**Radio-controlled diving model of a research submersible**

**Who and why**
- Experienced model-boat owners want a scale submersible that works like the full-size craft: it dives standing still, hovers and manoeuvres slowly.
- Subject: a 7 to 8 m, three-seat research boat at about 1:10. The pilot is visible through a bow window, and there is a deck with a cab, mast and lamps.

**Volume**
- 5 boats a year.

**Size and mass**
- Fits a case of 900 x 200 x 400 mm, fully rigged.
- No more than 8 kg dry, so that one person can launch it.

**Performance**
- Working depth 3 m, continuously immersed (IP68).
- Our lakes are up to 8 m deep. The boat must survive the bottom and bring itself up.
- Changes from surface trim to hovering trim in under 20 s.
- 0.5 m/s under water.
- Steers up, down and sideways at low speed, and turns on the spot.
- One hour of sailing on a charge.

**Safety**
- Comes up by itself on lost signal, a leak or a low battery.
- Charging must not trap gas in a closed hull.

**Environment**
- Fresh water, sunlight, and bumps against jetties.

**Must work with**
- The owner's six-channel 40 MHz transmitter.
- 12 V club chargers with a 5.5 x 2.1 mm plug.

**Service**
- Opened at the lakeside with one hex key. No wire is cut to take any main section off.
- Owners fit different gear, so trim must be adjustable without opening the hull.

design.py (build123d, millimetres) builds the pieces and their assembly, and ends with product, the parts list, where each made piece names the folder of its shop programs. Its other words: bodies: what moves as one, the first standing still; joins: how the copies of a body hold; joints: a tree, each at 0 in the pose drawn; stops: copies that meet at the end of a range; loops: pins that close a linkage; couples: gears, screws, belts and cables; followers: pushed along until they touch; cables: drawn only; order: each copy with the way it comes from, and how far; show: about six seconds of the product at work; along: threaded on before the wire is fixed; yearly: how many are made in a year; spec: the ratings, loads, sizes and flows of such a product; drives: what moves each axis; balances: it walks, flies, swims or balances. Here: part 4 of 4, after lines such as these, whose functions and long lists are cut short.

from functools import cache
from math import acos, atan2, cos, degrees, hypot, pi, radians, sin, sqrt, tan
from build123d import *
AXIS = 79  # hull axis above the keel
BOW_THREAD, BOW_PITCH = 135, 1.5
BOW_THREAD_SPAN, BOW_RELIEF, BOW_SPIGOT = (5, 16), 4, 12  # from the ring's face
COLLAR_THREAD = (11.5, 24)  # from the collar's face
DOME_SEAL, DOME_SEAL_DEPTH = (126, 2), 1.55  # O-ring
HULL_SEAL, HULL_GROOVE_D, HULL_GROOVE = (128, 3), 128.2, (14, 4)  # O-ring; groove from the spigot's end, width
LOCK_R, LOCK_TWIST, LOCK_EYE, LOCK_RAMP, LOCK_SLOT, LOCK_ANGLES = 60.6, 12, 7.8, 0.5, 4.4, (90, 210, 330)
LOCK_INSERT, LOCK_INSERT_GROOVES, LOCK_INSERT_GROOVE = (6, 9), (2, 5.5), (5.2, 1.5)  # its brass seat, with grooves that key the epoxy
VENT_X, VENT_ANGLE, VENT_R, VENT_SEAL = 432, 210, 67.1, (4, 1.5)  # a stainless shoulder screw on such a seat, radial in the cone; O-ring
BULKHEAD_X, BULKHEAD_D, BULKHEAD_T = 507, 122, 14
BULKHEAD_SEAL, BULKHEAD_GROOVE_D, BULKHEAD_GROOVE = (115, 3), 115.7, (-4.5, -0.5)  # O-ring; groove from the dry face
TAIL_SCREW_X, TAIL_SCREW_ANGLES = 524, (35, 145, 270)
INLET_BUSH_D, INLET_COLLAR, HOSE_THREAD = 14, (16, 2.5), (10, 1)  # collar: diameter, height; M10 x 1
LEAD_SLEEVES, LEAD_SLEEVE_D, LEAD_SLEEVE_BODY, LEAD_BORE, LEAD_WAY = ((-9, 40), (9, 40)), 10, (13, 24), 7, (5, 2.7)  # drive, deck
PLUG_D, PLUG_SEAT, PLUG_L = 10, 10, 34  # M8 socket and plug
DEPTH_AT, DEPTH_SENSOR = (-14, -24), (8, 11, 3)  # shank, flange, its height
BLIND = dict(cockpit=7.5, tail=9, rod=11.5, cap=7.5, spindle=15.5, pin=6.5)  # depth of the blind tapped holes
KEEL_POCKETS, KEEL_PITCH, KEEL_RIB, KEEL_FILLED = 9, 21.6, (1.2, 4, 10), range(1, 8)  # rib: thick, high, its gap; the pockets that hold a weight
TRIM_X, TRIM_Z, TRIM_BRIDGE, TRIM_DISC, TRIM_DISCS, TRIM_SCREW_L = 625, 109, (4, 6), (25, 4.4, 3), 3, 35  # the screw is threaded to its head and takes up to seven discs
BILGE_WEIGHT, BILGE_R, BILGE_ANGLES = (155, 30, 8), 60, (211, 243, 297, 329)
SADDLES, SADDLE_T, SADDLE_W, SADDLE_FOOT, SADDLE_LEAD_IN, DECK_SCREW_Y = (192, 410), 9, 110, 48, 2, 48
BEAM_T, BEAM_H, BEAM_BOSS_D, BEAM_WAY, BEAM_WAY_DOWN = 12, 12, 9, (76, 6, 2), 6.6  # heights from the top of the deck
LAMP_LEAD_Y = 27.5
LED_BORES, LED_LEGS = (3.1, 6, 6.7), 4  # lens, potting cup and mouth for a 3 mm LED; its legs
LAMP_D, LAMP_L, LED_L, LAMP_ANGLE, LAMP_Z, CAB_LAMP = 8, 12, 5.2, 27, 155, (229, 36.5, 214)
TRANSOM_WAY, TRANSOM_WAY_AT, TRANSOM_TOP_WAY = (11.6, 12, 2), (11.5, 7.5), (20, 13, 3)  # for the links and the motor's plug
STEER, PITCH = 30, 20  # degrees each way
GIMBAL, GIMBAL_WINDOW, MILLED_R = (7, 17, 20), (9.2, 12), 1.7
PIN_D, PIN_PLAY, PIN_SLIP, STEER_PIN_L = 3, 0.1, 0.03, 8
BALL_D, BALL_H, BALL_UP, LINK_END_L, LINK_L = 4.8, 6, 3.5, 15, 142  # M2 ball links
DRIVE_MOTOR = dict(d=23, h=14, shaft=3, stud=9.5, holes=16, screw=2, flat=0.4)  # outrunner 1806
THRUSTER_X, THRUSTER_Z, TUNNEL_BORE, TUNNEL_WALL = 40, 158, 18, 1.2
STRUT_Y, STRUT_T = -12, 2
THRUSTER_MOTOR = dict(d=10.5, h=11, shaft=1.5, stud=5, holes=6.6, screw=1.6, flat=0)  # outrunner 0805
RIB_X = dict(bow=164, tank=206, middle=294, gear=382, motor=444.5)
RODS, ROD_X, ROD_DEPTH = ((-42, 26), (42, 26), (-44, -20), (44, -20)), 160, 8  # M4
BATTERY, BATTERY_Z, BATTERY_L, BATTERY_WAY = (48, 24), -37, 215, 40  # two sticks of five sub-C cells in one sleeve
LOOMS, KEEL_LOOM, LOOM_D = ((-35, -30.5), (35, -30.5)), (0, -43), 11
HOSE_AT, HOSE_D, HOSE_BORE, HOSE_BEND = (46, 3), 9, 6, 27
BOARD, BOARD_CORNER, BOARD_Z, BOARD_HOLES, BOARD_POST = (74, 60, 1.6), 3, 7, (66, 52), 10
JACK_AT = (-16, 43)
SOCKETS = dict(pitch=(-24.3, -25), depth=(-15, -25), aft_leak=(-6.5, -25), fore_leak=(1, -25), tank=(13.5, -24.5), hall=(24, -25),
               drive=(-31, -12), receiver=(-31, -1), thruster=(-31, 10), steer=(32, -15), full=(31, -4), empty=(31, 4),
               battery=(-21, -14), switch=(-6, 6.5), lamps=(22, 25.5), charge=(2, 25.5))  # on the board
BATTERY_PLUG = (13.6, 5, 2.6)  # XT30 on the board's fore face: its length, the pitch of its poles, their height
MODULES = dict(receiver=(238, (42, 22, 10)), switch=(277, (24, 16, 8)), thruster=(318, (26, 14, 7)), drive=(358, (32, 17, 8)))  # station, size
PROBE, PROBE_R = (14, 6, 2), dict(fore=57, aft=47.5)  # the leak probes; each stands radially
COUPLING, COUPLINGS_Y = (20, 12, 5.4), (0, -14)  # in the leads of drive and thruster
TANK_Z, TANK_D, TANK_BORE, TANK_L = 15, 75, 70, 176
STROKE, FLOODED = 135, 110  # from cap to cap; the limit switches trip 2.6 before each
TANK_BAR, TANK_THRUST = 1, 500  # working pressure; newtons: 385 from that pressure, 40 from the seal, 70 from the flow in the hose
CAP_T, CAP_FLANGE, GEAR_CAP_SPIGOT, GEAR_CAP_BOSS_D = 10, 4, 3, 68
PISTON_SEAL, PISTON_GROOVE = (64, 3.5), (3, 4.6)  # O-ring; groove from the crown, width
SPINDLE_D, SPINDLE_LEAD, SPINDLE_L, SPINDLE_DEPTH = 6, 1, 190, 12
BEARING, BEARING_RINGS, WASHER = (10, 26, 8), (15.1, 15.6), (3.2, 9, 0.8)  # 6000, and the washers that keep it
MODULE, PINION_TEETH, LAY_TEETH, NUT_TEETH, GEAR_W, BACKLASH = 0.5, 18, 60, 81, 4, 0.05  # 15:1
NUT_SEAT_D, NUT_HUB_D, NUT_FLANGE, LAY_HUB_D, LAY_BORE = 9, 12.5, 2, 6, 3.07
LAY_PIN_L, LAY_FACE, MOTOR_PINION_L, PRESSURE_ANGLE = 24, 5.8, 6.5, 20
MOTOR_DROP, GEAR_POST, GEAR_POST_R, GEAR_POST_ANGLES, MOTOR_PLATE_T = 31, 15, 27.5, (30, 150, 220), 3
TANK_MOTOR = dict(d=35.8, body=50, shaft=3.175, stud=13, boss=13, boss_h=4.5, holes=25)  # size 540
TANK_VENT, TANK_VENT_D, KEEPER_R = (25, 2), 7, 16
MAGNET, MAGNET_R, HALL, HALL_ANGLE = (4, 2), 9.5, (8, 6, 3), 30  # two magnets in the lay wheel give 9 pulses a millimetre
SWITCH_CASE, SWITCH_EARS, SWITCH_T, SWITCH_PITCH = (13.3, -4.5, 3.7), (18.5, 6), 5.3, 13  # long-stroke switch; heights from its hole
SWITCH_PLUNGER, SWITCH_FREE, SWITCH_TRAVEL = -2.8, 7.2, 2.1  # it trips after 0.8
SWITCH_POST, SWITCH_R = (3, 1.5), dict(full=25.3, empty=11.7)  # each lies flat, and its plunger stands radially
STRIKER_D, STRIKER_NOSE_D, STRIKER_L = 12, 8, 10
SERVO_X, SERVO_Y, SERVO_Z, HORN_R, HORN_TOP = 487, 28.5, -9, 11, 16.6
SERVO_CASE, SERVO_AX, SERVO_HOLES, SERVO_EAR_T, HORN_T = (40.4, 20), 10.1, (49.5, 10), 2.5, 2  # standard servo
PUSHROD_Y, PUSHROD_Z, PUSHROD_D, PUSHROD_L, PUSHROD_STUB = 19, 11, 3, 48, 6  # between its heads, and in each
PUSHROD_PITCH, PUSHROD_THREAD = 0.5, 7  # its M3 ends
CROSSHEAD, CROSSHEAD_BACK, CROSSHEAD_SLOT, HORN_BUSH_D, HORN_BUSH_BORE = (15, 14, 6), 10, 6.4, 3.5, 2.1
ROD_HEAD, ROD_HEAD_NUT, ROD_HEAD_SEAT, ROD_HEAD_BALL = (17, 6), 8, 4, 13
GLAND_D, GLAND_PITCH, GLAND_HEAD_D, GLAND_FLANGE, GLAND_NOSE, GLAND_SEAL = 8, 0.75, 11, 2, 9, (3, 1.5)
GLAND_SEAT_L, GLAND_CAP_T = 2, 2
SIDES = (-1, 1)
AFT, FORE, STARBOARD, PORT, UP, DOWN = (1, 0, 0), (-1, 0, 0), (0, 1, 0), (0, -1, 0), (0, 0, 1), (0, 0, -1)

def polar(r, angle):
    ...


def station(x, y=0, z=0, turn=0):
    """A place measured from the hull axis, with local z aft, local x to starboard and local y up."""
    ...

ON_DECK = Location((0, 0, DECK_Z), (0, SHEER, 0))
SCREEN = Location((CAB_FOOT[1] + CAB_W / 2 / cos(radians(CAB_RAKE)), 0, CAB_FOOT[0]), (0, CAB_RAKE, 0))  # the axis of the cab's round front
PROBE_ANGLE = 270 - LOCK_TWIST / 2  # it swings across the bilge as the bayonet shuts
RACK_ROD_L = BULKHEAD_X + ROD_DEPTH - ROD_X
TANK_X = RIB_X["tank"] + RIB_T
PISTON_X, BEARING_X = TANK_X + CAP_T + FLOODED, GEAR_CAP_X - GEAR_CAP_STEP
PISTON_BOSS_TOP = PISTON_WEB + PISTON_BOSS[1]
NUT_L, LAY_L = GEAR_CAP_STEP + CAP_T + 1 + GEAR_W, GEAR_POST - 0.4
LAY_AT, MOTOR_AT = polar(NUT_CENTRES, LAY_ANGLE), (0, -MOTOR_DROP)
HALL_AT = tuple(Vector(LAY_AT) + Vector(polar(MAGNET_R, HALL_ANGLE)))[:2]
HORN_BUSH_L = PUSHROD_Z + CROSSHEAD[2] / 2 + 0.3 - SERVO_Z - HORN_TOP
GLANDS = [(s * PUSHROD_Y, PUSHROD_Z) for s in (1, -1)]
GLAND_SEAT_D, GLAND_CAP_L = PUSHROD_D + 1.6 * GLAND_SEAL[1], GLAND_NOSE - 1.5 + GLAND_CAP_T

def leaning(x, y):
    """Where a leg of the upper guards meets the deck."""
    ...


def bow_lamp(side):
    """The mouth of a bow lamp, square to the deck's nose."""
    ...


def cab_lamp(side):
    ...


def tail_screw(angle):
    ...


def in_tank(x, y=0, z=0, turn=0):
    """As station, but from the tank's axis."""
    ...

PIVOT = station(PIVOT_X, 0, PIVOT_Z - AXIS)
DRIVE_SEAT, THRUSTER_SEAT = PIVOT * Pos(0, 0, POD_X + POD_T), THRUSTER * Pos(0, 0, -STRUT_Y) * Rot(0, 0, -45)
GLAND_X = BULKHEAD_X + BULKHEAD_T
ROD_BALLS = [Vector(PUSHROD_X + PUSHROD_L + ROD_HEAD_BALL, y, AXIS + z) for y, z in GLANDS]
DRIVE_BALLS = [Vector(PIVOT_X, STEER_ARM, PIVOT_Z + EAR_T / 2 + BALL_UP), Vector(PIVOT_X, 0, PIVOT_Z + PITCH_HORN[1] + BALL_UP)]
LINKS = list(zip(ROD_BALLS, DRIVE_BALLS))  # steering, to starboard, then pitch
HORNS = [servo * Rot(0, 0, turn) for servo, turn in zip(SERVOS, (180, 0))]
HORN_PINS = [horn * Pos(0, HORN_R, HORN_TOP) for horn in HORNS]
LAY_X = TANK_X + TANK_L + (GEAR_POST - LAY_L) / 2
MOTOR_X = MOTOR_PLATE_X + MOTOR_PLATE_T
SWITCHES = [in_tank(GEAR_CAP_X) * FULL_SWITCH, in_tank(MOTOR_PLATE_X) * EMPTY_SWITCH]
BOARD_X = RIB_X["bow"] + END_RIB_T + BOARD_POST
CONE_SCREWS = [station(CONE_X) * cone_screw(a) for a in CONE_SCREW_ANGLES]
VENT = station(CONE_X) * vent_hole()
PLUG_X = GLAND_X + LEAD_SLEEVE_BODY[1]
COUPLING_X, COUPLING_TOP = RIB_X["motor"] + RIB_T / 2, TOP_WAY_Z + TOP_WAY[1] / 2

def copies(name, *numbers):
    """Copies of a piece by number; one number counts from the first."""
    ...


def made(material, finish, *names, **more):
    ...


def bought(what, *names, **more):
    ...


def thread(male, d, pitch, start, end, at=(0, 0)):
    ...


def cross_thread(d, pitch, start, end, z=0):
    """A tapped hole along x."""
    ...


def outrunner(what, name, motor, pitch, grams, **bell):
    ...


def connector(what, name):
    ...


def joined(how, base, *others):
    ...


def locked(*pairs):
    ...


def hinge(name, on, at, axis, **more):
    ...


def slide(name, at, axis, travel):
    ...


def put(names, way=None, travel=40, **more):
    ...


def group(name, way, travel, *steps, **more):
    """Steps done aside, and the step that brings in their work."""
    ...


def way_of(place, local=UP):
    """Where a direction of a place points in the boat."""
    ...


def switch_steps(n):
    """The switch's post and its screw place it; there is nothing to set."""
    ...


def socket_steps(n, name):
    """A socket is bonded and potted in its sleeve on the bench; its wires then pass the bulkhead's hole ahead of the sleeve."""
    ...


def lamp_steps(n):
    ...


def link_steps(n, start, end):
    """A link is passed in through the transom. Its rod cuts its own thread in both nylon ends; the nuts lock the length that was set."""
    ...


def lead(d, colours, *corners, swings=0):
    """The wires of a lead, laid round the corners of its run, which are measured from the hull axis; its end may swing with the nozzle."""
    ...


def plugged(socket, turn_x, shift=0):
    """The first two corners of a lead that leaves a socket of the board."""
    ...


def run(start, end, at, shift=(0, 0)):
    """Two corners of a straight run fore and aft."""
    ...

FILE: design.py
def from_plug(y, shift):
    """From the deck plug up under the deck, and forward through both beams; it hangs free enough to lift the deck off."""
    loop = PLUG_X + PLUG_L + 15
    return [*run(PLUG_X + PLUG_L, loop, LEAD_SLEEVES[1], shift), (loop, y, 78.5), (SADDLES[0] - BEAM_T, y, 83.5)]


def from_battery(pole, loop):
    """From one pole of the plug on the board's fore face, in a loop, to the top of the pack."""
    (y, z), (length, pitch, high) = SOCKETS["battery"], BATTERY_PLUG
    x, level = BOARD_X - high, BOARD_Z + z + pole * pitch / 2
    return [(x, y + length, level), (x, loop, level), (x, loop - 7, BATTERY_Z + BATTERY[1] / 2)]


def coupled(n, way):
    """Two corners from a coupling's fore (way -1) or aft end (1)."""
    return run(*(COUPLING_X + way * (COUPLING[0] / 2 + out) for out in (0, 10)), (COUPLINGS_Y[n], COUPLING_TOP - COUPLING[2] / 2))


def to_socket(n, shift=0):
    """The last two corners of a lead that is potted in a sleeve."""
    return run(BULKHEAD_X - 17, PLUG_X - PLUG_SEAT, LEAD_SLEEVES[n], (shift, 0))


def behind(lamp, depth):
    at = (lamp * Pos(0, 0, -LED_L - depth)).position
    return at.X, at.Y, at.Z - AXIS


YELLOW, WHITE, GREY, RED = "#e6e01e paint", "white paint", "#8d9396 paint", "#c8201a paint"
LEAN = way_of(leaning(0, 0))
DECK_UP = way_of(ON_DECK)
PAIR, SENSE, CONTROL, PHASES = ["red", "black"], ["white", "black"], ["red", "black", "white"], ["black"] * 3
PORT_LOOM, LOOM = LOOMS
PROBE_TOP = polar(PROBE_R["fore"] - PROBE[0] / 2 + 2, PROBE_ANGLE)

product = {
    "name": "Radio-controlled model of a research submersible",
    "yearly": 5,
    "pieces": {
        **made("PVC", WHITE, "Hull tube", "Stern cone"),
        **made("PVC", WHITE, "Collar", threads=[thread(False, BOW_THREAD, BOW_PITCH, *COLLAR_THREAD)]),
        **made("PVC", "grey plastic", "Bow ring", threads=[thread(True, BOW_THREAD, BOW_PITCH, *BOW_THREAD_SPAN)]),
        **made("PVC", "grey plastic", "Lock ring", "Spindle well", "Tank cylinder", "Inlet cap", "Gear cap"),
        **made("PVC", "grey plastic", "Bulkhead", threads=[thread(False, 4, 0.7, 0, ROD_DEPTH + 1, p) for p in RODS]),
        **made("PVC", "white plastic", "Bow rib", "Tank rib", "Middle rib", "Gear rib", "Motor rib", "Battery bar"),
        **made("PVC", RED, "Stern tunnel"),
        **made("foam", "light grey plastic", "Float"),
        **made("acrylic", "clear", "Dome", "Dome flange", "Windscreen", "Hatch dome"),
        **made("ABS", YELLOW, "Deck", "Panel post"),
        **made("ABS", GREY, "Fore panel", "Aft panel"),
        **made("ABS", "white plastic", "Deck frame"),
        **made("ASA", YELLOW, "Bow tray", "Stern plane", "Cab", "Fore beam", "Aft beam"),
        **made("PETG", YELLOW, "Skirt"),
        **made("ASA", WHITE, "Keel"),
        **made("PETG", WHITE, "Tail"),
        **made("resin", WHITE, "Keel nose"),
        **made("ASA", "white plastic", "Hatch ring"),
        **made("PETG", "white plastic", "Keel pad", "Fore saddle", "Aft saddle", "Vent stop"),
        **made("PETG", "dark grey plastic", "Weight cradle", "Side tray", "Servo carrier"),
        **made("resin", "dark grey paint", "Cockpit"),
        **made("resin", "white plastic", "Pilot"),
        **made("resin", "grey plastic", "Mast foot", "Mast lamp", "Mast tip", "Cleat", "Bow doubler", "Stern doubler"),
        # These four are of a tough resin; the water that runs through them cools both motors
        **made("resin", "black plastic", "Tunnel", "Propeller"),
        **made("resin", "#8a6a3a paint", "Thruster propeller"),
        **made("resin", RED, "Nozzle"),
        **made("nickel silver", "nickel silver", "Upper guard", "Stanchion", "Lower guard", "Lifting eye", "Stern rail", "Rail post", "Flag staff", "Mast"),
        **made("nickel silver", "#3a1410 paint", "Flag"),
        **made("stainless steel 304", "stainless steel", "Keel weight", "Bilge weight", "Trim disc"),
        **made("stainless steel 316", "stainless steel", "Horn bush"),
        **made("stainless steel 316", "stainless steel", "Pushrod", threads=[thread(True, PUSHROD_D, PUSHROD_PITCH, end, end + way * PUSHROD_THREAD)
                                                                             for end, way in ((-PUSHROD_STUB, 1), (PUSHROD_L + PUSHROD_STUB, -1))]),
        **made("aluminium 6061-T6", "aluminium", "Bow sleeve", "Tank sleeve", "Stern sleeve", "Motor plate"),
        **made("brass C360", "brass", "Lead sleeve", "Hose nipple", "Nut wheel", "Lay pinion", "Lay wheel", "Motor pinion", "Link sleeve"),
        **made("brass C360", "nickel", "Lamp bezel"),
        **made("brass C360", "brass", "Gimbal", threads=[cross_thread(2, 0.4, GIMBAL_WINDOW[0] / 2, GIMBAL_WINDOW[0] / 2 + BLIND["pin"] - 1)]),
        **made("brass C360", "brass", "Lock insert", threads=[thread(False, 3, 0.5, 0, LOCK_INSERT[1])]),
        **made("brass C360", "brass", "Inlet bush", threads=[thread(False, *HOSE_THREAD, -INLET_COLLAR[1], CAP_T)]),
        **made("brass C360", "brass", "Drive nut", threads=[thread(False, SPINDLE_D, SPINDLE_LEAD, -NUT_FLANGE, NUT_L)]),
        **made("brass C360", "brass", "Striker", threads=[thread(False, SPINDLE_D, SPINDLE_LEAD, 0, STRIKER_L)]),
        **made("brass C360", "brass", "Gland", threads=[thread(True, GLAND_D, GLAND_PITCH, GLAND_FLANGE + 2, GLAND_FLANGE + GLAND_NOSE)]),
        **made("brass C360", "brass", "Gland cap", threads=[thread(False, GLAND_D, GLAND_PITCH, GLAND_CAP_T - GLAND_CAP_L, -2)]),
        **made("acetal (POM)", "white plastic", "Piston", threads=[thread(False, SPINDLE_D, SPINDLE_LEAD, PISTON_BOSS_TOP, PISTON_BOSS_TOP - SPINDLE_DEPTH)]),
        **made("acetal (POM)", "black plastic", "Fork"),
        **made("brass C360", "brass", "Crosshead", threads=[cross_thread(PUSHROD_D, PUSHROD_PITCH, CROSSHEAD_BACK, HORN_BUSH_D / 2, CROSSHEAD[2] / 2)]),
        **made("brass C360", "brass", "Rod head", threads=[cross_thread(PUSHROD_D, PUSHROD_PITCH, 0, ROD_HEAD_NUT)]),
        **made("FR4", "green", "Control board"),

        **bought("ISO4762 M1.6x4", "Thruster screw", finish="stainless steel"),
        **bought("ISO4762 M2x8", "Cockpit screw", finish="stainless steel"),
        **bought("ISO4762 M2x10", "Ball screw", finish="stainless steel"),
        **bought("ISO4762 M2x12", "Horn screw", "Pitch ball screw", finish="stainless steel"),
        **bought("ISO4762 M3x6", "Post screw", "Board screw", "Tank motor screw", finish="stainless steel"),
        **bought("ISO4762 M3x8", "Keeper screw", "Plate screw", finish="stainless steel"),
        **bought("ISO4762 M3x10", "Tank screw", finish="stainless steel"),
        **bought(f"ISO4017 M4x{TRIM_SCREW_L}", "Trim screw", finish="stainless steel"),
        **bought("ISO7380 M3x12", "Switch screw", finish="stainless steel"),
        **bought("ISO7380 M3x8", "Fork screw", finish="stainless steel"),
        **bought("ISO7380 M3x10", "Bar screw", finish="stainless steel"),
        **bought("ISO10642 M3x16", "Deck screw", finish=YELLOW),  # stainless, with painted heads
        **bought("ISO10642 M2x5", "Drive screw", finish="stainless steel"),
        **bought("ISO10642 M3x8", "Keel screw", finish="stainless steel"),
        **bought("ISO10642 M3x10", "Tail screw", "Cone screw", finish="stainless steel"),
        **bought("TAPPING 2.9x9.5", "Servo screw", finish="stainless steel"),
        **bought("ISO4032 M2", "Link nut", "Horn nut", "Pitch ball nut", finish="stainless steel"),
        **bought("ISO4032 M3", "Bar nut", finish="stainless steel"),
        **bought("ISO4032 M4", "Rack nut", finish="stainless steel"),
        **bought("DIN466 M4", "Trim nut", finish="stainless steel"),
        **bought("ISO4035 M6", "Spindle nut", finish="stainless steel"),
        **bought("ISO4035 M8x1", "Socket nut"),
        **bought("DIN1587 M3", "Propeller nut", finish="stainless steel"),
        **bought("large or penny washer ISO7093 M3, 9 x 0.8, zinc steel", "Keeper washer", material="steel", finish="zinc steel", grams=0.35),
        **bought("INSERT M3x4", "Saddle insert", "Keel insert", "Fork insert"),
        **bought(f"ISO2338 3x{LAY_PIN_L}", "Lay pin", finish="stainless steel"),
        **bought(f"ISO2338 3x{STEER_PIN_L}", "Steering pin", finish="stainless steel"),
        **bought("shoulder screw 3 x 14, M2, stainless", "Pitch pin", material="stainless steel", finish="stainless steel", grams=1.2, threads=[thread(True, 2, 0.4, 0, -4)]),
        **bought("shoulder screw 4 x 6, M3, 12.9", "Lock screw", material="alloy steel 12.9", finish="blackened steel", grams=1.7, threads=[thread(True, 3, 0.5, 0, -7)]),
        **bought("shoulder screw 4 x 6, M3, stainless", "Vent screw", material="stainless steel", finish="stainless steel", grams=1.7, threads=[thread(True, 3, 0.5, 0, -7)]),
        **bought(f"ROD M2x{LINK_L}", "Link rod", finish="stainless steel"),
        **bought(f"ROD M4x{RACK_ROD_L}", "Rack rod", finish="stainless steel"),
        **bought(f"ROD M6x{SPINDLE_L}", "Spindle", finish="stainless steel"),
        **bought("BEARING 6000", "Bearing outer ring", "Bearing inner ring"),
        **bought("MAGNET {}x{}".format(*MAGNET), "Magnet"),
        **bought("ORING {}x{}".format(*DOME_SEAL), "Dome seal", material="rubber NBR"),
        **bought("ORING {}x{}".format(*HULL_SEAL), "Hull seal", material="rubber NBR"),
        **bought("ORING {}x{}".format(*BULKHEAD_SEAL), "Bulkhead seal", material="rubber NBR"),
        **bought("ORING {}x{}".format(*PISTON_SEAL), "Piston seal", material="rubber NBR"),
        **bought("ORING {}x{}".format(*GLAND_SEAL), "Gland seal", material="rubber NBR"),
        **bought("ORING {}x{}".format(*VENT_SEAL), "Vent seal", material="rubber NBR"),
        **bought("small washer ISO7092 M4, 8 x 0.5, stainless", "Vent washer", material="stainless steel", finish="stainless steel", grams=0.14),
        **bought("LED 3", "Lamp", finish="clear"),
        **bought("JACK 5.5x2.1", "Charging socket"),
        **bought("brass pillar M3 x 10, tapped through", "Board post", material="brass", finish="brass", grams=1.76,
                 threads=[thread(False, 3, 0.5, end, BOARD_POST / 2) for end in (0, BOARD_POST)]),
        **bought("brass pillar M3 x 15 with 6 mm stud", "Gear post", material="brass", finish="brass", grams=3.34,
                 threads=[thread(True, 3, 0.5, -0.75, -6), thread(False, 3, 0.5, GEAR_POST, GEAR_POST - 6)]),
        **bought("elbow hose barb fitting M10x1, hose 6 mm, brass", "Hose elbow", material="brass", finish="brass", grams=17.9, threads=[{**thread(True, 10, 1, 0, -8), "taper": "1:16"}]),
        **bought("silicone hose 6 x 9, 60 Shore A", "Hose", material="silicone", finish="clear", grams=14, tube=HOSE_D),
        **bought("spring band hose clip 9 mm, stainless", "Hose clip", material="stainless steel", finish="stainless steel", grams=1, flexible=True),
        **bought("self-adhesive foam strip 10 x 4.5", "Battery pad", material="foam", finish="black rubber", grams=0.3),
        **bought("soft potting compound", "Potting", material="silicone", finish="black rubber", grams=0.9),
        **bought("epoxy potting compound", "Lamp potting", material="epoxy", finish="black plastic", grams=0.2),
        **bought("EPDM edge trim, U for a 4 mm edge", "Plane trim", material="rubber EPDM", finish="black rubber", grams=0.4),
        **bought("EPDM half-round rubbing strip 8 x 3", "Rubbing strip", material="rubber EPDM", finish="black rubber", grams=34),
        **bought("small brushed DC motor 540, 12 V, 11000 rpm", "Tank motor", material="steel", finish="zinc steel", grams=158.4,
                 threads=[thread(False, 3, 0.5, 0, -3, (s * TANK_MOTOR["holes"] / 2, 0)) for s in SIDES]),
        **bought("small brushed DC motor 540, 12 V, 11000 rpm", "Tank motor shaft", material="steel", finish="steel", grams=0.98),
        **bought("sealed long-stroke microswitch D2HW-C, pin plunger, with leads, 2 A", "Limit switch", material="pbt", finish="black plastic", grams=1),
        **bought("sealed long-stroke microswitch D2HW-C, pin plunger, with leads, 2 A", "Limit plunger", material="pbt", finish="red plastic", grams=0.01),
        **bought("standard hobby servo with single arm, 0.4 N m, 5 V 1 A", "Servo", material="pa6, glass-filled", finish="black plastic", grams=38.8),
        **bought("standard hobby servo with single arm, 0.4 N m, 5 V 1 A", "Servo horn", material="pom", finish="white plastic", grams=2),
        **bought("ball link M2, ball 4.8", "Link ball", material="brass", finish="brass", grams=0.4),
        **bought("ball link M2, ball 4.8", "Link end", material="PA6", finish="black plastic", grams=0.3,
                 threads=[cross_thread(2, 0.4, LINK_END_L, LINK_END_L - 8)]),
        # Both outrunners are stock frames that are wound to order for these speeds
        **outrunner("brushless outrunner motor 1806, 500 KV, 12 V 3 A, wet-running", "Drive", DRIVE_MOTOR, 0.4, (11, 8),
                    threads=[thread(True, DRIVE_MOTOR["shaft"], 0.5, DRIVE_MOTOR["h"] + 5, DRIVE_MOTOR["h"] + DRIVE_MOTOR["stud"])]),
        **outrunner("brushless outrunner motor 0805, 1500 KV, 12 V 1 A, wet-running", "Thruster", THRUSTER_MOTOR, 0.35, (2, 1.5)),
        **bought("NiMH battery pack, ten sub-C cells in two sticks, 12 V 4300 mAh", "Battery", material="steel", finish="green plastic", grams=690),
        **bought("radio receiver 40 MHz, 6 channels, 5 V", "Receiver", material="ABS", finish="black plastic", grams=12),
        **bought("magnetic main switch 12 V 15 A", "Magnetic switch", material="PVC", finish="red plastic", grams=5),
        **bought("step-down converter module, 12 V to 5 V, 3 A", "Servo converter", material="FR4", finish="black plastic", grams=3),
        **bought("reversing brushless speed controller 12 V 10 A", "Drive controller", material="PVC", finish="blue plastic", grams=9),
        **bought("reversing brushless speed controller 12 V 5 A", "Thruster controller", material="PVC", finish="blue plastic", grams=5),
        **bought("plug and socket MR30, 3 poles, 15 A", "Lead coupling", material="PA6", finish="yellow plastic", grams=2),
        **bought("Hall switch on a carrier, 5 V, with lead", "Hall sensor", material="pbt", finish="black plastic", grams=0.3),
        **bought("pressure sensor 0 to 3 bar absolute, 5 V, 8 mm shank, with lead", "Depth sensor", material="stainless steel", finish="stainless steel", grams=5),
        **bought("water sensor, two gilded contacts, 5 V", "Leak probe", material="FR4", finish="gold", grams=0.4),
        **connector("watertight plug and socket M8, 3 poles, IP68, 60 V 4 A, moulded leads", "Drive"),
        **connector("watertight plug and socket M8, 6 poles, IP68, 30 V 1.5 A, moulded leads", "Deck"),
    },
    "bodies": {
        "hull": ["Hull tube-1"],
        "ballast": ["Piston-1", "Piston seal-1", "Spindle-1", "Spindle nut-1", "Striker-1"],
        "drive nut": ["Drive nut-1", "Nut wheel-1", "Bearing inner ring-1"],
        "lay shaft": ["Lay pinion-1", "Lay wheel-1", *copies("Magnet", 2)],
        "tank rotor": ["Tank motor shaft-1", "Motor pinion-1"],
        "full switch": ["Limit plunger-1"],
        "empty switch": ["Limit plunger-2"],
        "steer": ["Gimbal-1", *copies("Steering pin", 2), "Pitch pin-1", "Link ball-3", "Ball screw-3"],
        "pitch": ["Nozzle-1", "Drive stator-1", *copies("Drive screw", 2), "Link ball-4", "Pitch ball screw-1", "Pitch ball nut-1"],
        "propeller": ["Drive bell-1", "Propeller-1", "Propeller nut-1"],
        "thruster": ["Thruster bell-1", "Thruster propeller-1"],
        **{f"{axis} {part}": members for n, axis in enumerate(("steer", "pitch"), 1) for part, members in (
            ("horn", [f"{name}-{n}" for name in ("Servo horn", "Horn bush", "Horn screw", "Horn nut")]),
            ("rod", [f"{name}-{n}" for name in ("Pushrod", "Crosshead", "Rod head", "Link ball", "Ball screw")]),
            ("link", [f"Link rod-{n}", f"Link sleeve-{n}", *copies("Link nut", 2 * n - 1, 2 * n), *copies("Link end", 2 * n - 1, 2 * n)]))},
    },
    "joins": [
        *joined("glue", "Hull tube-1", "Bow ring-1", "Lock ring-1", "Vent stop-1", "Fore saddle-1", "Aft saddle-1", *copies("Keel pad", 2), *copies("Weight cradle", 2)),
        *[join for cradle in copies("Weight cradle", 2) for join in joined("glue", cradle, *copies("Bilge weight", len(BILGE_ANGLES)))],
        *joined("glue", "Cockpit-1", "Pilot-1"),
        *joined("glue", "Dome flange-1", "Dome-1"),
        *joined("glue", "Keel-1", "Keel nose-1"),
        *joined("glue", "Keel nose-1", *copies("Lower guard", 2)),
        # The inserts are melted in, not pressed cold
        *joined("press", "Fore saddle-1", *copies("Saddle insert", 1, 2)),
        *joined("press", "Aft saddle-1", *copies("Saddle insert", 3, 4)),
        *joined("press", "Keel pad-1", *copies("Keel insert", 1, 2)),
        *joined("press", "Keel pad-2", *copies("Keel insert", 3, 4)),
        *joined("press", "Tail-1", *copies("Fork insert", 2)),
        *joined("glue", "Tail-1", "Stern tunnel-1", "Trim screw-1"),
        *joined("glue", "Stern cone-1", "Vent washer-1", *copies("Lock insert", 4)),
        *joined("glue", "Bulkhead-1", "Spindle well-1", "Hose nipple-1", "Depth sensor-1", "Leak probe-2", *copies("Gland", 2), *copies("Lead sleeve", 2)),
        *joined("glue", "Lead sleeve-1", "Drive socket-1", "Potting-1"),
        *joined("glue", "Lead sleeve-2", "Deck socket-1", "Potting-2"),
        *locked((["Striker-1", "Spindle nut-1"], ["Spindle-1"]), (["Hose elbow-1"], ["Inlet bush-1"]), (copies("Lock screw", 3), copies("Lock insert", 3)),
                (copies("Rack nut", 4), copies("Rack rod", 4)), (copies("Plate screw", 3), copies("Gear post", 3)), (copies("Tank motor screw", 2), ["Tank motor-1"]),
                (["Switch screw-2"], ["Motor plate-1"]), (copies("Horn nut", 2), copies("Horn screw", 2)),
                (copies("Crosshead", 2), copies("Pushrod", 2)), (copies("Rod head", 2), copies("Pushrod", 2)),
                (copies("Ball screw", 3), [*copies("Rod head", 2), "Gimbal-1"]), (["Pitch ball nut-1"], ["Pitch ball screw-1"]), (["Pitch pin-1"], ["Gimbal-1"]),
                (copies("Drive screw", 2), ["Drive stator-1"]), (["Propeller nut-1"], ["Drive bell-1"]), (copies("Thruster screw", 2), ["Thruster stator-1"])),
        # The modules stick on double-sided tape
        *joined("glue", "Side tray-1", "Receiver-1", "Magnetic switch-1"),
        *joined("glue", "Side tray-2", "Thruster controller-1", "Drive controller-1"),
        *joined("glue", "Tank rib-1", "Leak probe-1"),
        *joined("glue", "Motor rib-1", *copies("Lead coupling", 2)),
        *joined("glue", "Control board-1", "Servo converter-1"),  # its pins are soldered in the board
        *joined("glue", "Motor plate-1", "Hall sensor-1"),
        *joined("glue", "Lay wheel-1", *copies("Magnet", 2)),
        *joined("glue", "Inlet cap-1", "Tank cylinder-1", "Inlet bush-1"),
        *joined("glue", "Battery bar-1", "Battery pad-1"),
        *[[f"Link sleeve-{n}", f"Link rod-{n}", "glue"] for n in (1, 2)],
        *joined("glue", "Gear cap-1", "Lay pin-1"),
        *joined("press", "Drive nut-1", "Nut wheel-1"),
        *joined("press", "Lay pinion-1", "Lay wheel-1"),
        *joined("press", "Tank motor shaft-1", "Motor pinion-1"),
        *joined("clamp", "Hose-1", *copies("Hose clip", 2)),
        *joined("glue", "Gimbal-1", *copies("Steering pin", 2)),
        *joined("glue", "Thruster bell-1", "Thruster propeller-1"),
        *joined("glue", "Deck frame-1", "Deck-1", "Fore beam-1", "Aft beam-1", "Bow tray-1", "Skirt-1", *copies("Fore panel", 2), *copies("Panel post", 2), *copies("Aft panel", 2)),
        *joined("glue", "Deck-1", "Stern plane-1", "Rubbing strip-1", "Tunnel-1", "Hatch ring-1", "Cab-1", "Cleat-1", "Lifting eye-1", "Stern doubler-1",
                "Fore beam-1", "Aft beam-1", *copies("Bow doubler", 2), *copies("Lamp bezel", 2)),
        *joined("glue", "Bow doubler-1", *copies("Upper guard", 2)),
        *joined("glue", "Bow doubler-2", *copies("Stanchion", 2)),
        *joined("glue", "Stern doubler-1", "Stern rail-1", "Rail post-1", "Flag staff-1"),
        *joined("glue", "Stern plane-1", "Skirt-1", *copies("Plane trim", 2)),
        *joined("glue", "Skirt-1", "Float-1"),
        *joined("glue", "Hatch ring-1", "Hatch dome-1"),
        *joined("glue", "Cab-1", "Windscreen-1", "Mast foot-1", "Mast-1", *copies("Lamp bezel", 3, 4), *copies("Upper guard", 2)),
        *joined("glue", "Mast-1", "Mast foot-1", "Mast lamp-1", "Mast tip-1"),
        *[join for n in range(1, 5) for join in joined("glue", f"Lamp potting-{n}", f"Lamp bezel-{n}", f"Lamp-{n}")],
        *[[f"Stanchion-{n}", f"Upper guard-{n}", "solder"] for n in (1, 2)],
        *joined("solder", "Stern rail-1", "Rail post-1", "Flag staff-1"),
        *joined("solder", "Flag staff-1", "Flag-1"),
    ],
    "joints": [
        slide("ballast", in_tank(PISTON_X).position, AFT, (-FLOODED, STROKE - FLOODED)),
        hinge("drive nut", "hull", in_tank(BEARING_X + BEARING[2] / 2).position, AFT),
        hinge("lay shaft", "hull", in_tank(LAY_X + LAY_L / 2, *LAY_AT).position, AFT),
        hinge("tank rotor", "hull", in_tank(MOTOR_X, *MOTOR_AT).position, AFT),
        *[slide(name, (place * Pos(SWITCH_PLUNGER, SWITCH_CASE[2], SWITCH_T / 2)).position, way_of(place, PORT), (0, SWITCH_TRAVEL)) for name, place in zip(("full switch", "empty switch"), SWITCHES)],
        hinge("steer", "hull", PIVOT.position, UP, range=[-STEER, STEER]),
        hinge("pitch", "steer", PIVOT.position, STARBOARD, range=[-PITCH, PITCH]),
        hinge("propeller", "pitch", DRIVE_SEAT.position, AFT),
        hinge("thruster", "hull", THRUSTER_SEAT.position, PORT),
        *[joint for axis, horn, ball, (y, z) in zip(("steer", "pitch"), HORNS, ROD_BALLS, GLANDS) for joint in (
            hinge(f"{axis} horn", "hull", (horn * Pos(0, 0, SERVO_EAR_T)).position, UP, range=[-55, 55]),
            slide(f"{axis} rod", station(GLAND_X, y, z).position, AFT, (-9, 9)),
            {"name": f"{axis} link", "type": "ball", "on": f"{axis} rod", "moves": f"{axis} link", "at": list(ball), "axis": list(UP), "range": [-20, 20]})],
    ],
    "stops": [
        {"joint": "ballast", "at": -FLOODED, "between": ["Piston-1", "Inlet cap-1"]},
        {"joint": "ballast", "at": STROKE - FLOODED, "between": ["Piston-1", "Gear cap-1"]},
    ],
    "loops": [loop for axis, pin, ball in zip(("steer", "pitch"), HORN_PINS, DRIVE_BALLS) for loop in (
        {"between": [f"{axis} rod", f"{axis} horn"], "type": "slot", "at": list((pin * Pos(0, 0, HORN_BUSH_L / 2)).position), "axis": list(UP), "along": list(STARBOARD)},
        {"between": [f"{axis} link", axis], "type": "ball", "at": list(ball), "axis": list(UP)})],
    "couples": [
        {"follows": "drive nut", "drive": "ballast", "ratio": -360 / SPINDLE_LEAD, "between": ["Drive nut-1", "Spindle-1"]},
        {"follows": "lay shaft", "drive": "drive nut", "ratio": -NUT_TEETH / PINION_TEETH, "between": ["Lay pinion-1", "Nut wheel-1"]},
        {"follows": "tank rotor", "drive": "lay shaft", "ratio": -LAY_TEETH / PINION_TEETH, "between": ["Motor pinion-1", "Lay wheel-1"]},
    ],
    "followers": [
        {"joint": "full switch", "between": ["Limit plunger-1", "Piston-1"], "toward": -1},
        {"joint": "empty switch", "between": ["Limit plunger-2", "Striker-1"], "toward": -1},
    ],
    "drives": [
        {"joint": "ballast", "by": ["Tank motor-1", "Tank motor shaft-1"], "rated": TANK_THRUST, "peak": 890, "speed": 9.5},
        {"joint": "steer", "by": ["Servo-1", "Servo horn-1"], "rated": 0.15, "peak": 0.45, "speed": 235},
        {"joint": "pitch", "by": ["Servo-2", "Servo horn-2"], "rated": 0.25, "peak": 0.75, "speed": 130},
        {"joint": "propeller", "by": ["Drive stator-1", "Drive bell-1"], "rated": 0.035, "peak": 0.055, "speed": 27000},
        {"joint": "thruster", "by": ["Thruster stator-1", "Thruster bell-1"], "rated": 0.004, "peak": 0.006, "speed": 60000},
    ],
    "balances": True,  # it swims
    # 12 V rail: NiMH pack, XT30 plug on the board's fore face, 10 A fuse, magnetic main switch; 7.7 A with every drive at its rating.
    # The charging socket lies between fuse and switch, inside the hull: the cells give off gas, so they are charged with the rack drawn out.
    # 5 V rail: step-down converter on the board, 2 A, for controller, receiver and sensors.
    # Servo rail: a 5 V converter of its own on the board's fore face, 3 A, so that two stalled servos cannot starve the controller.
    # Drive motor, 3 A: drive controller (drive lead), coupling, port sleeve and its socket, drive plug, motor lead.
    # Thruster motor, 1 A: thruster controller (thruster lead), coupling, starboard sleeve and its socket, deck plug, lead under the deck.
    # Tank motor, 2.7 A at the rated 500 N, and limited to 4.5 A by the controller, which reads a shunt: a bridge of four 9 mOhm transistors, which then loses under 0.5 W;
    #   VH plug, two wires in the starboard loom.
    # Limit switches: each opens one input of the bridge, whatever the controller does; the shorted motor stops within 0.6 mm, and 2.6 are left.
    # Hall sensor: the controller counts the piston's place from the empty switch, 0.4 g of water a pulse; lead in the starboard loom.
    # Servos, 1 A each: pulse outputs of the controller; their leads lie in the port and starboard looms.
    # Depth sensor and aft leak probe (port loom), fore leak probe, receiver and battery voltage: inputs of the controller, a lead each.
    # Lamps: two strings of two, transistor on the board, starboard sleeve and its socket, deck plug.
    # Stop: the magnet cuts all power; on loss of signal, a leak, 9 V or 8 m of depth the controller stops both propellers and empties the tank.
    "cables": [
        *lead(2.2, ["red"], *from_battery(-1, 12)),
        *lead(2.2, ["black"], *from_battery(1, 17)),
        *lead(1.4, PAIR, *plugged("charge", 192), *run(192, RIB_X["bow"] + 13, JACK_AT)),
        *lead(1.8, ["red", "red", "black"], *plugged("switch", 198), *run(198, 260, (-44, -12)), (MODULES["switch"][0], -44, -6)),
        *lead(1.4, CONTROL, *plugged("drive", 187), *run(199, 335, (-48, -12)), (352, -45, -6.5)),
        *lead(1.2, CONTROL, *plugged("thruster", 187), *run(198, 297, (-43.5, 16)), (312, -43.5, 9)),
        *lead(0.8, CONTROL, *plugged("receiver", 190), *run(202, 217, (-46, 3))),
        *lead(1.2, PHASES, *run(374, 398, (-45, 2)), (414, -26, 10), *coupled(0, -1)[::-1]),
        *lead(1.2, PHASES, *coupled(0, 1), *to_socket(0)),
        *lead(1.2, PHASES, *run(PLUG_X + PLUG_L, 590, LEAD_SLEEVES[0]), (598, -28, 24), (615, -28, 0), *run(660, 706, (-TRANSOM_WAY_AT[0], 0)),
              (716, -15.5, -0.5), (729, -17, -0.5), (729, -10, -2.7), swings=3),  # slack in the tail
        *lead(1.2, PHASES, (326, -44, 9), *run(338, 394, (-44, 15)), (410, -32, 20), *coupled(1, -1)[::-1]),
        *lead(1, PHASES, *coupled(1, 1), (478, -3, 34), *to_socket(1, -1.15)),
        *lead(1, ["red", "red", "black"], *plugged("lamps", 186), *run(193, 408, (46, 17.5)), *run(428, 470, (15, 38)), *to_socket(1, 1.15)),
        *[wire for name, loom, s in (("steer", LOOM, 1), ("pitch", PORT_LOOM, -1)) for wire in lead(
            1.1, CONTROL, *plugged(name, 186), *run(198, 450, loom, (0, -3)), *run(456, 503, (s * SERVO_Y, -42)), *run(503, SERVO_X + SERVO_AX, (s * SERVO_Y, SERVO_Z - 22.7)))],
        *[wire for colour, s in zip(PAIR, SIDES) for wire in lead(
            1.6, [colour], *plugged("tank", 187, 2 * s), *run(199, 396, LOOM, (-3, s)), *run(434, 468, KEEL_LOOM, (2, s)), *run(468, MOTOR_X + 56, (11.8 * s, TANK_Z - MOTOR_DROP)))],
        *lead(0.8, SENSE, *plugged("full", 190), *run(200, 395, LOOM, (2.5, 2)), (395, 36, 4), *run(395, 371, TANK_VENT, (0, TANK_Z)), (371, 17, TANK_Z + 21), (371, SWITCH_EARS[0] / 2, TANK_Z + 24)),
        *lead(0.8, SENSE, *plugged("empty", 193), *run(200, 408, LOOM, (0, 3)), (408, 35, TANK_Z + SWITCH_R["empty"]), (408, SWITCH_PLUNGER + SWITCH_EARS[0] / 2, TANK_Z + SWITCH_R["empty"])),
        *lead(0.8, CONTROL, *plugged("hall", 185), *run(198, 399.5, LOOM, (2.5, -1.5)), (399.5, 39, TANK_Z + HALL_AT[1]), (399.5, HALL_AT[0] + HALL[0] / 2, TANK_Z + HALL_AT[1])),
        *lead(0.8, CONTROL, *plugged("depth", 188), *run(199, 396, PORT_LOOM, (0, 2.5)), *run(434, 458, KEEL_LOOM, (-2.5, 1.5)), *run(490, BULKHEAD_X, DEPTH_AT)),
        *lead(0.8, SENSE, *plugged("aft_leak", 191), *run(200, 396, PORT_LOOM, (3, 0)), *run(434, BULKHEAD_X - PROBE[2], KEEL_LOOM, (-1.5, -1.5))),
        *lead(0.8, SENSE, *plugged("fore_leak", 194), (194, -28, -22), (194, -28, -41), (195, -15, -51), *run(196, RIB_X["tank"] - PROBE[2], PROBE_TOP)),
        *lead(0.8, ["white"], (225, -48, 13), (225, -48, 30), *run(245, 375, (-22, 48)), (375, -8, 53), (375, 8, 53), *run(375, TANK_X, (22, 48))),  # aerial
        *lead(1, PHASES, *from_plug(-7, (0, 0)), *run(75, THRUSTER_X + 4.8, (STRUT_Y - 1.5, THRUSTER_Z - AXIS))),
        *[wire for s in SIDES for wire in lead(
            0.8, PAIR, *from_plug(11 * s, (1.7 * s, 0.8)), (85, 9 * s, 76), *run(58, 28, (7 * s, 65)), behind(bow_lamp(s), 11), behind(bow_lamp(s), LED_LEGS))],
        *[wire for s in SIDES for wire in lead(
            0.8, PAIR, *from_plug(14 * s, (1.3 * s, -1.4))[:-1], *[(CAB_LAMP[0] + 1, s * LAMP_LEAD_Y, z) for z in (82.5, 101)], (249, s * LAMP_LEAD_Y, 124),
            behind(cab_lamp(s), 14), behind(cab_lamp(s), LED_LEGS))],
    ],
    "order": [
        put("Hull tube-1"),
        put("Weight cradle-1", FORE, 60), put("Weight cradle-2", AFT, 150),
        put("Bow ring-1", FORE), put(copies("Bilge weight", len(BILGE_ANGLES)), AFT, 250), put("Lock ring-1", AFT, 50),
        put(["Fore saddle-1", "Aft saddle-1"], UP), put(copies("Saddle insert", 4), DECK_UP, 20),
        put("Vent stop-1", way_of(VENT), 20), put(copies("Keel pad", 2), DOWN), put(copies("Keel insert", 4), DOWN, 20),
        *group("cockpit", FORE, 30, put("Cockpit-1"), put("Pilot-1", FORE, 50)),
        put(copies("Cockpit screw", 3), FORE, 60),
        put("Dome seal-1", FORE, 70), *group("dome", FORE, 70, put("Dome flange-1"), put("Dome-1", FORE)), put("Collar-1", FORE, 100),
        *group("keel", DOWN, 60, put("Keel-1"), put("Keel nose-1", FORE), put(copies("Keel weight", len(KEEL_FILLED)), UP, 50)),
        put(copies("Keel screw", 4), DOWN, 20),
        put(copies("Lower guard", 2), FORE, 80),
        *group(
            "stern", AFT, 290,
            put("Bulkhead-1"),
            put(["Spindle well-1", "Hose nipple-1", "Depth sensor-1", *copies("Gland", 2)], AFT),
            *socket_steps(1, "Drive"), *socket_steps(2, "Deck"),
            put("Leak probe-2", FORE), put("Bulkhead seal-1", FORE),
            put(copies("Rack rod", 4), FORE),
            *group("servos", FORE, 370,
                   put("Servo carrier-1"),
                   put(["Servo-1", "Servo horn-1"], UP, 50), put(["Servo-2", "Servo horn-2"], UP, 50),
                   put(copies("Servo screw", 8), UP),
                   put(copies("Horn bush", 2), UP, 20), put(copies("Crosshead", 2), UP, 20),
                   put("Horn nut-1", PORT, 12), put("Horn nut-2", STARBOARD, 12), put(copies("Horn screw", 2), UP, 20)),
            put(copies("Pushrod", 2), AFT, 80), put(copies("Gland seal", 2), AFT), put(copies("Gland cap", 2), AFT), put(copies("Rod head", 2), AFT),
            put(copies("Stern sleeve", 5, 6), FORE, 370), put("Motor rib-1", FORE, 310), put(copies("Lead coupling", 2), FORE), put(copies("Stern sleeve", 4), FORE, 310),
            *group("tank", FORE, 400,
                   put("Gear cap-1"), put("Lay pin-1", AFT),
                   put(["Bearing outer ring-1", "Bearing inner ring-1"], FORE),
                   put(copies("Keeper washer", 2), FORE), put(copies("Keeper screw", 2), FORE), put("Drive nut-1", FORE),
                   *switch_steps(1),
                   put("Gear rib-1", AFT), put("Nut wheel-1", AFT),
                   put("Lay pinion-1", AFT), put("Lay wheel-1", AFT), put(copies("Magnet", 2), AFT), put(copies("Gear post", 3), AFT),
                   *group("tank drive", AFT, 40,
                          put("Motor plate-1"), *switch_steps(2), put("Hall sensor-1", FORE),
                          put(["Tank motor-1", "Tank motor shaft-1"], AFT), put(copies("Tank motor screw", 2), FORE), put("Motor pinion-1", FORE)),
                   put(copies("Plate screw", 3), AFT, 70),
                   *group("piston", FORE, 180, put("Piston-1"), put("Piston seal-1", FORE), put("Spindle-1", AFT), put("Spindle nut-1", AFT, 200)),
                   put("Striker-1", AFT), put("Tank cylinder-1", FORE, 70), put("Inlet cap-1", FORE), put("Inlet bush-1", FORE)),
            *group("aft tray", FORE, 240, put("Side tray-2"), put(["Thruster controller-1", "Drive controller-1"], PORT)),
            put(copies("Tank sleeve", 3, 4), FORE, 240), put("Middle rib-1", FORE, 150),
            *group("fore tray", FORE, 150, put("Side tray-1"), put(["Receiver-1", "Magnetic switch-1"], PORT)),
            put(copies("Tank sleeve", 1, 2), FORE, 150), put("Tank rib-1", FORE, 60),
            put(copies("Tank screw", 2), FORE, 60), put("Hose elbow-1", FORE, 70),
            put("Hose-1", in_place="threaded"), put(copies("Hose clip", 2), in_place="opened"),
            put(copies("Bow sleeve", 4), FORE, 60),
            *group("board", FORE, 40,
                   put("Bow rib-1"), put("Charging socket-1", FORE), put("Socket nut-1", AFT),
                   put(copies("Board post", 4), AFT), put(copies("Post screw", 4), FORE), *group("control", AFT, 40, put("Control board-1"), put("Servo converter-1", FORE, 20)), put(copies("Board screw", 4), AFT)),
            put(copies("Rack nut", 4), FORE, 20),

            *group("cone", FORE, 370, put("Stern cone-1"), put(copies("Lock insert", 3), FORE, 20), put("Lock insert-4", way_of(VENT), 20), put("Vent seal-1", way_of(VENT), 20), put("Vent washer-1", way_of(VENT), 20), put(copies("Lock screw", 3), FORE, 20), put("Hull seal-1", FORE)),
            *[put(f"Cone screw-{n}", way_of(place), 20) for n, place in enumerate(CONE_SCREWS, 1)],
            put("Leak probe-1", DOWN, 20),
            put("Battery-1", FORE, 230), *group("bar", FORE, 20, put("Battery bar-1"), put("Battery pad-1", AFT)),
            put(copies("Bar screw", 2), FORE, 20), put(copies("Bar nut", 2), AFT, 8),
            turn={"at": [0, 0, AXIS], "axis": list(AFT), "angle": LOCK_TWIST}),
        put("Vent screw-1", way_of(VENT), 20),
        *group(
            "tail", AFT, 80,
            put("Tail-1"), put(copies("Fork insert", 2), AFT), put("Stern tunnel-1", PORT),
            put("Trim screw-1", FORE, 40),
            put("Fork-1", AFT), put(copies("Fork screw", 2), AFT), put("Gimbal-1", AFT),
            put("Steering pin-1", DOWN, 12), put("Steering pin-2", UP, 12)),
        *[put(f"Tail screw-{n}", way_of(tail_screw(a)), 20) for n, a in enumerate(TAIL_SCREW_ANGLES, 1)],
        *link_steps(1, *LINKS[0]), *link_steps(2, *LINKS[1]),
        *group("drive", AFT, 40,
               put("Nozzle-1"), put(["Drive stator-1", "Drive bell-1"], AFT), put(copies("Drive screw", 2), FORE, 20),
               put("Propeller-1", AFT), put("Propeller nut-1", AFT), put("Pitch ball nut-1", path=[[0, 0, -3], [-10, 0, 0]])),
        put("Pitch pin-1", PORT, 30), put([*copies("Ball screw", 3), "Pitch ball screw-1"], UP, 20),
        put(["Drive plug-1", "Deck plug-1"], AFT, 20),  # the motor's plug comes through the transom's port way
        *[put(f"Trim disc-{n}", AFT, 35) for n in range(1, TRIM_DISCS + 1)], put("Trim nut-1", AFT, 30),
        *group(
            "deck", UP, 120,
            put("Deck-1"), put([*copies("Bow doubler", 2), "Stern doubler-1"], DOWN), put(["Fore beam-1", "Aft beam-1"], way_of(ON_DECK, DOWN)),
            *group("tunnel", DOWN, 40,
                   put("Tunnel-1"), put(["Thruster stator-1", "Thruster bell-1"], PORT, 50), put(copies("Thruster screw", 2), STARBOARD, 60), put("Thruster propeller-1", PORT)),
            *lamp_steps(1), *lamp_steps(2),
            put("Deck frame-1", DOWN), put("Bow tray-1", DOWN), put("Stern plane-1", DOWN), *group("skirt", DOWN, 40, put("Skirt-1"), put("Float-1", FORE, 190)),
            *[put(f"{name}-{n}", (0, s, 0)) for name in ("Fore panel", "Panel post", "Aft panel", "Plane trim") for n, s in enumerate(SIDES, 1)],
            put("Rubbing strip-1", in_place="wound"),  # laid round the deck from the roll
            put("Hatch ring-1", DECK_UP), put("Hatch dome-1", DECK_UP),
            *group("cab", UP, 60,
                   put("Cab-1"), put("Windscreen-1", way_of(SCREEN, DOWN), 80),
                   *lamp_steps(3), *lamp_steps(4),
                   put("Mast foot-1", UP), put("Mast-1", UP), put("Mast lamp-1", UP, 60), put("Mast tip-1", UP)),
            *[step for n in (1, 2) for step in group(f"guard {n}", LEAN, 30, put(f"Upper guard-{n}"), put(f"Stanchion-{n}", DOWN))],
            put(["Lifting eye-1", "Cleat-1"], UP),
            *group("rail", UP, 40, put("Stern rail-1"), put("Rail post-1", DOWN), put("Flag staff-1", AFT), put("Flag-1", AFT))),
        put(copies("Deck screw", 4), DECK_UP, 20),
    ],
    "show": [
        {"light": True, "seconds": 0.3},
        {"move": {"ballast": -FLOODED, "propeller": 720}, "seconds": 1.2},
        {"move": {"ballast": 0, "propeller": 1800, "pitch": PITCH}, "seconds": 1.2},
        {"move": {"steer": STEER, "pitch": 0, "propeller": 2880, "thruster": 1440}, "seconds": 1.2},
        {"move": {"steer": -STEER, "propeller": 3960, "thruster": 0}, "seconds": 1.2},
        {"move": {"steer": 0, "pitch": -PITCH, "propeller": 5040}, "seconds": 1.2},
    ],
    "spec": {
        "grams": 6500,
        "size": [780, 150, 333],
        "volts": 12,
        "ip": 68,
        "loads": [{"in": "Tank cylinder-1", "bar": TANK_BAR}, {"on": "Piston-1", "newtons": TANK_THRUST, "way": list(AFT)}, {"on": "Nozzle-1", "newtons": 9, "way": list(FORE)}],
        "flows": [{"of": "water", "bar": TANK_BAR, "in": list(station(GLAND_X - 2, *HOSE_AT).position), "out": list(in_tank(TANK_X + CAP_T + 5).position), "bore": 4}],
    },
}
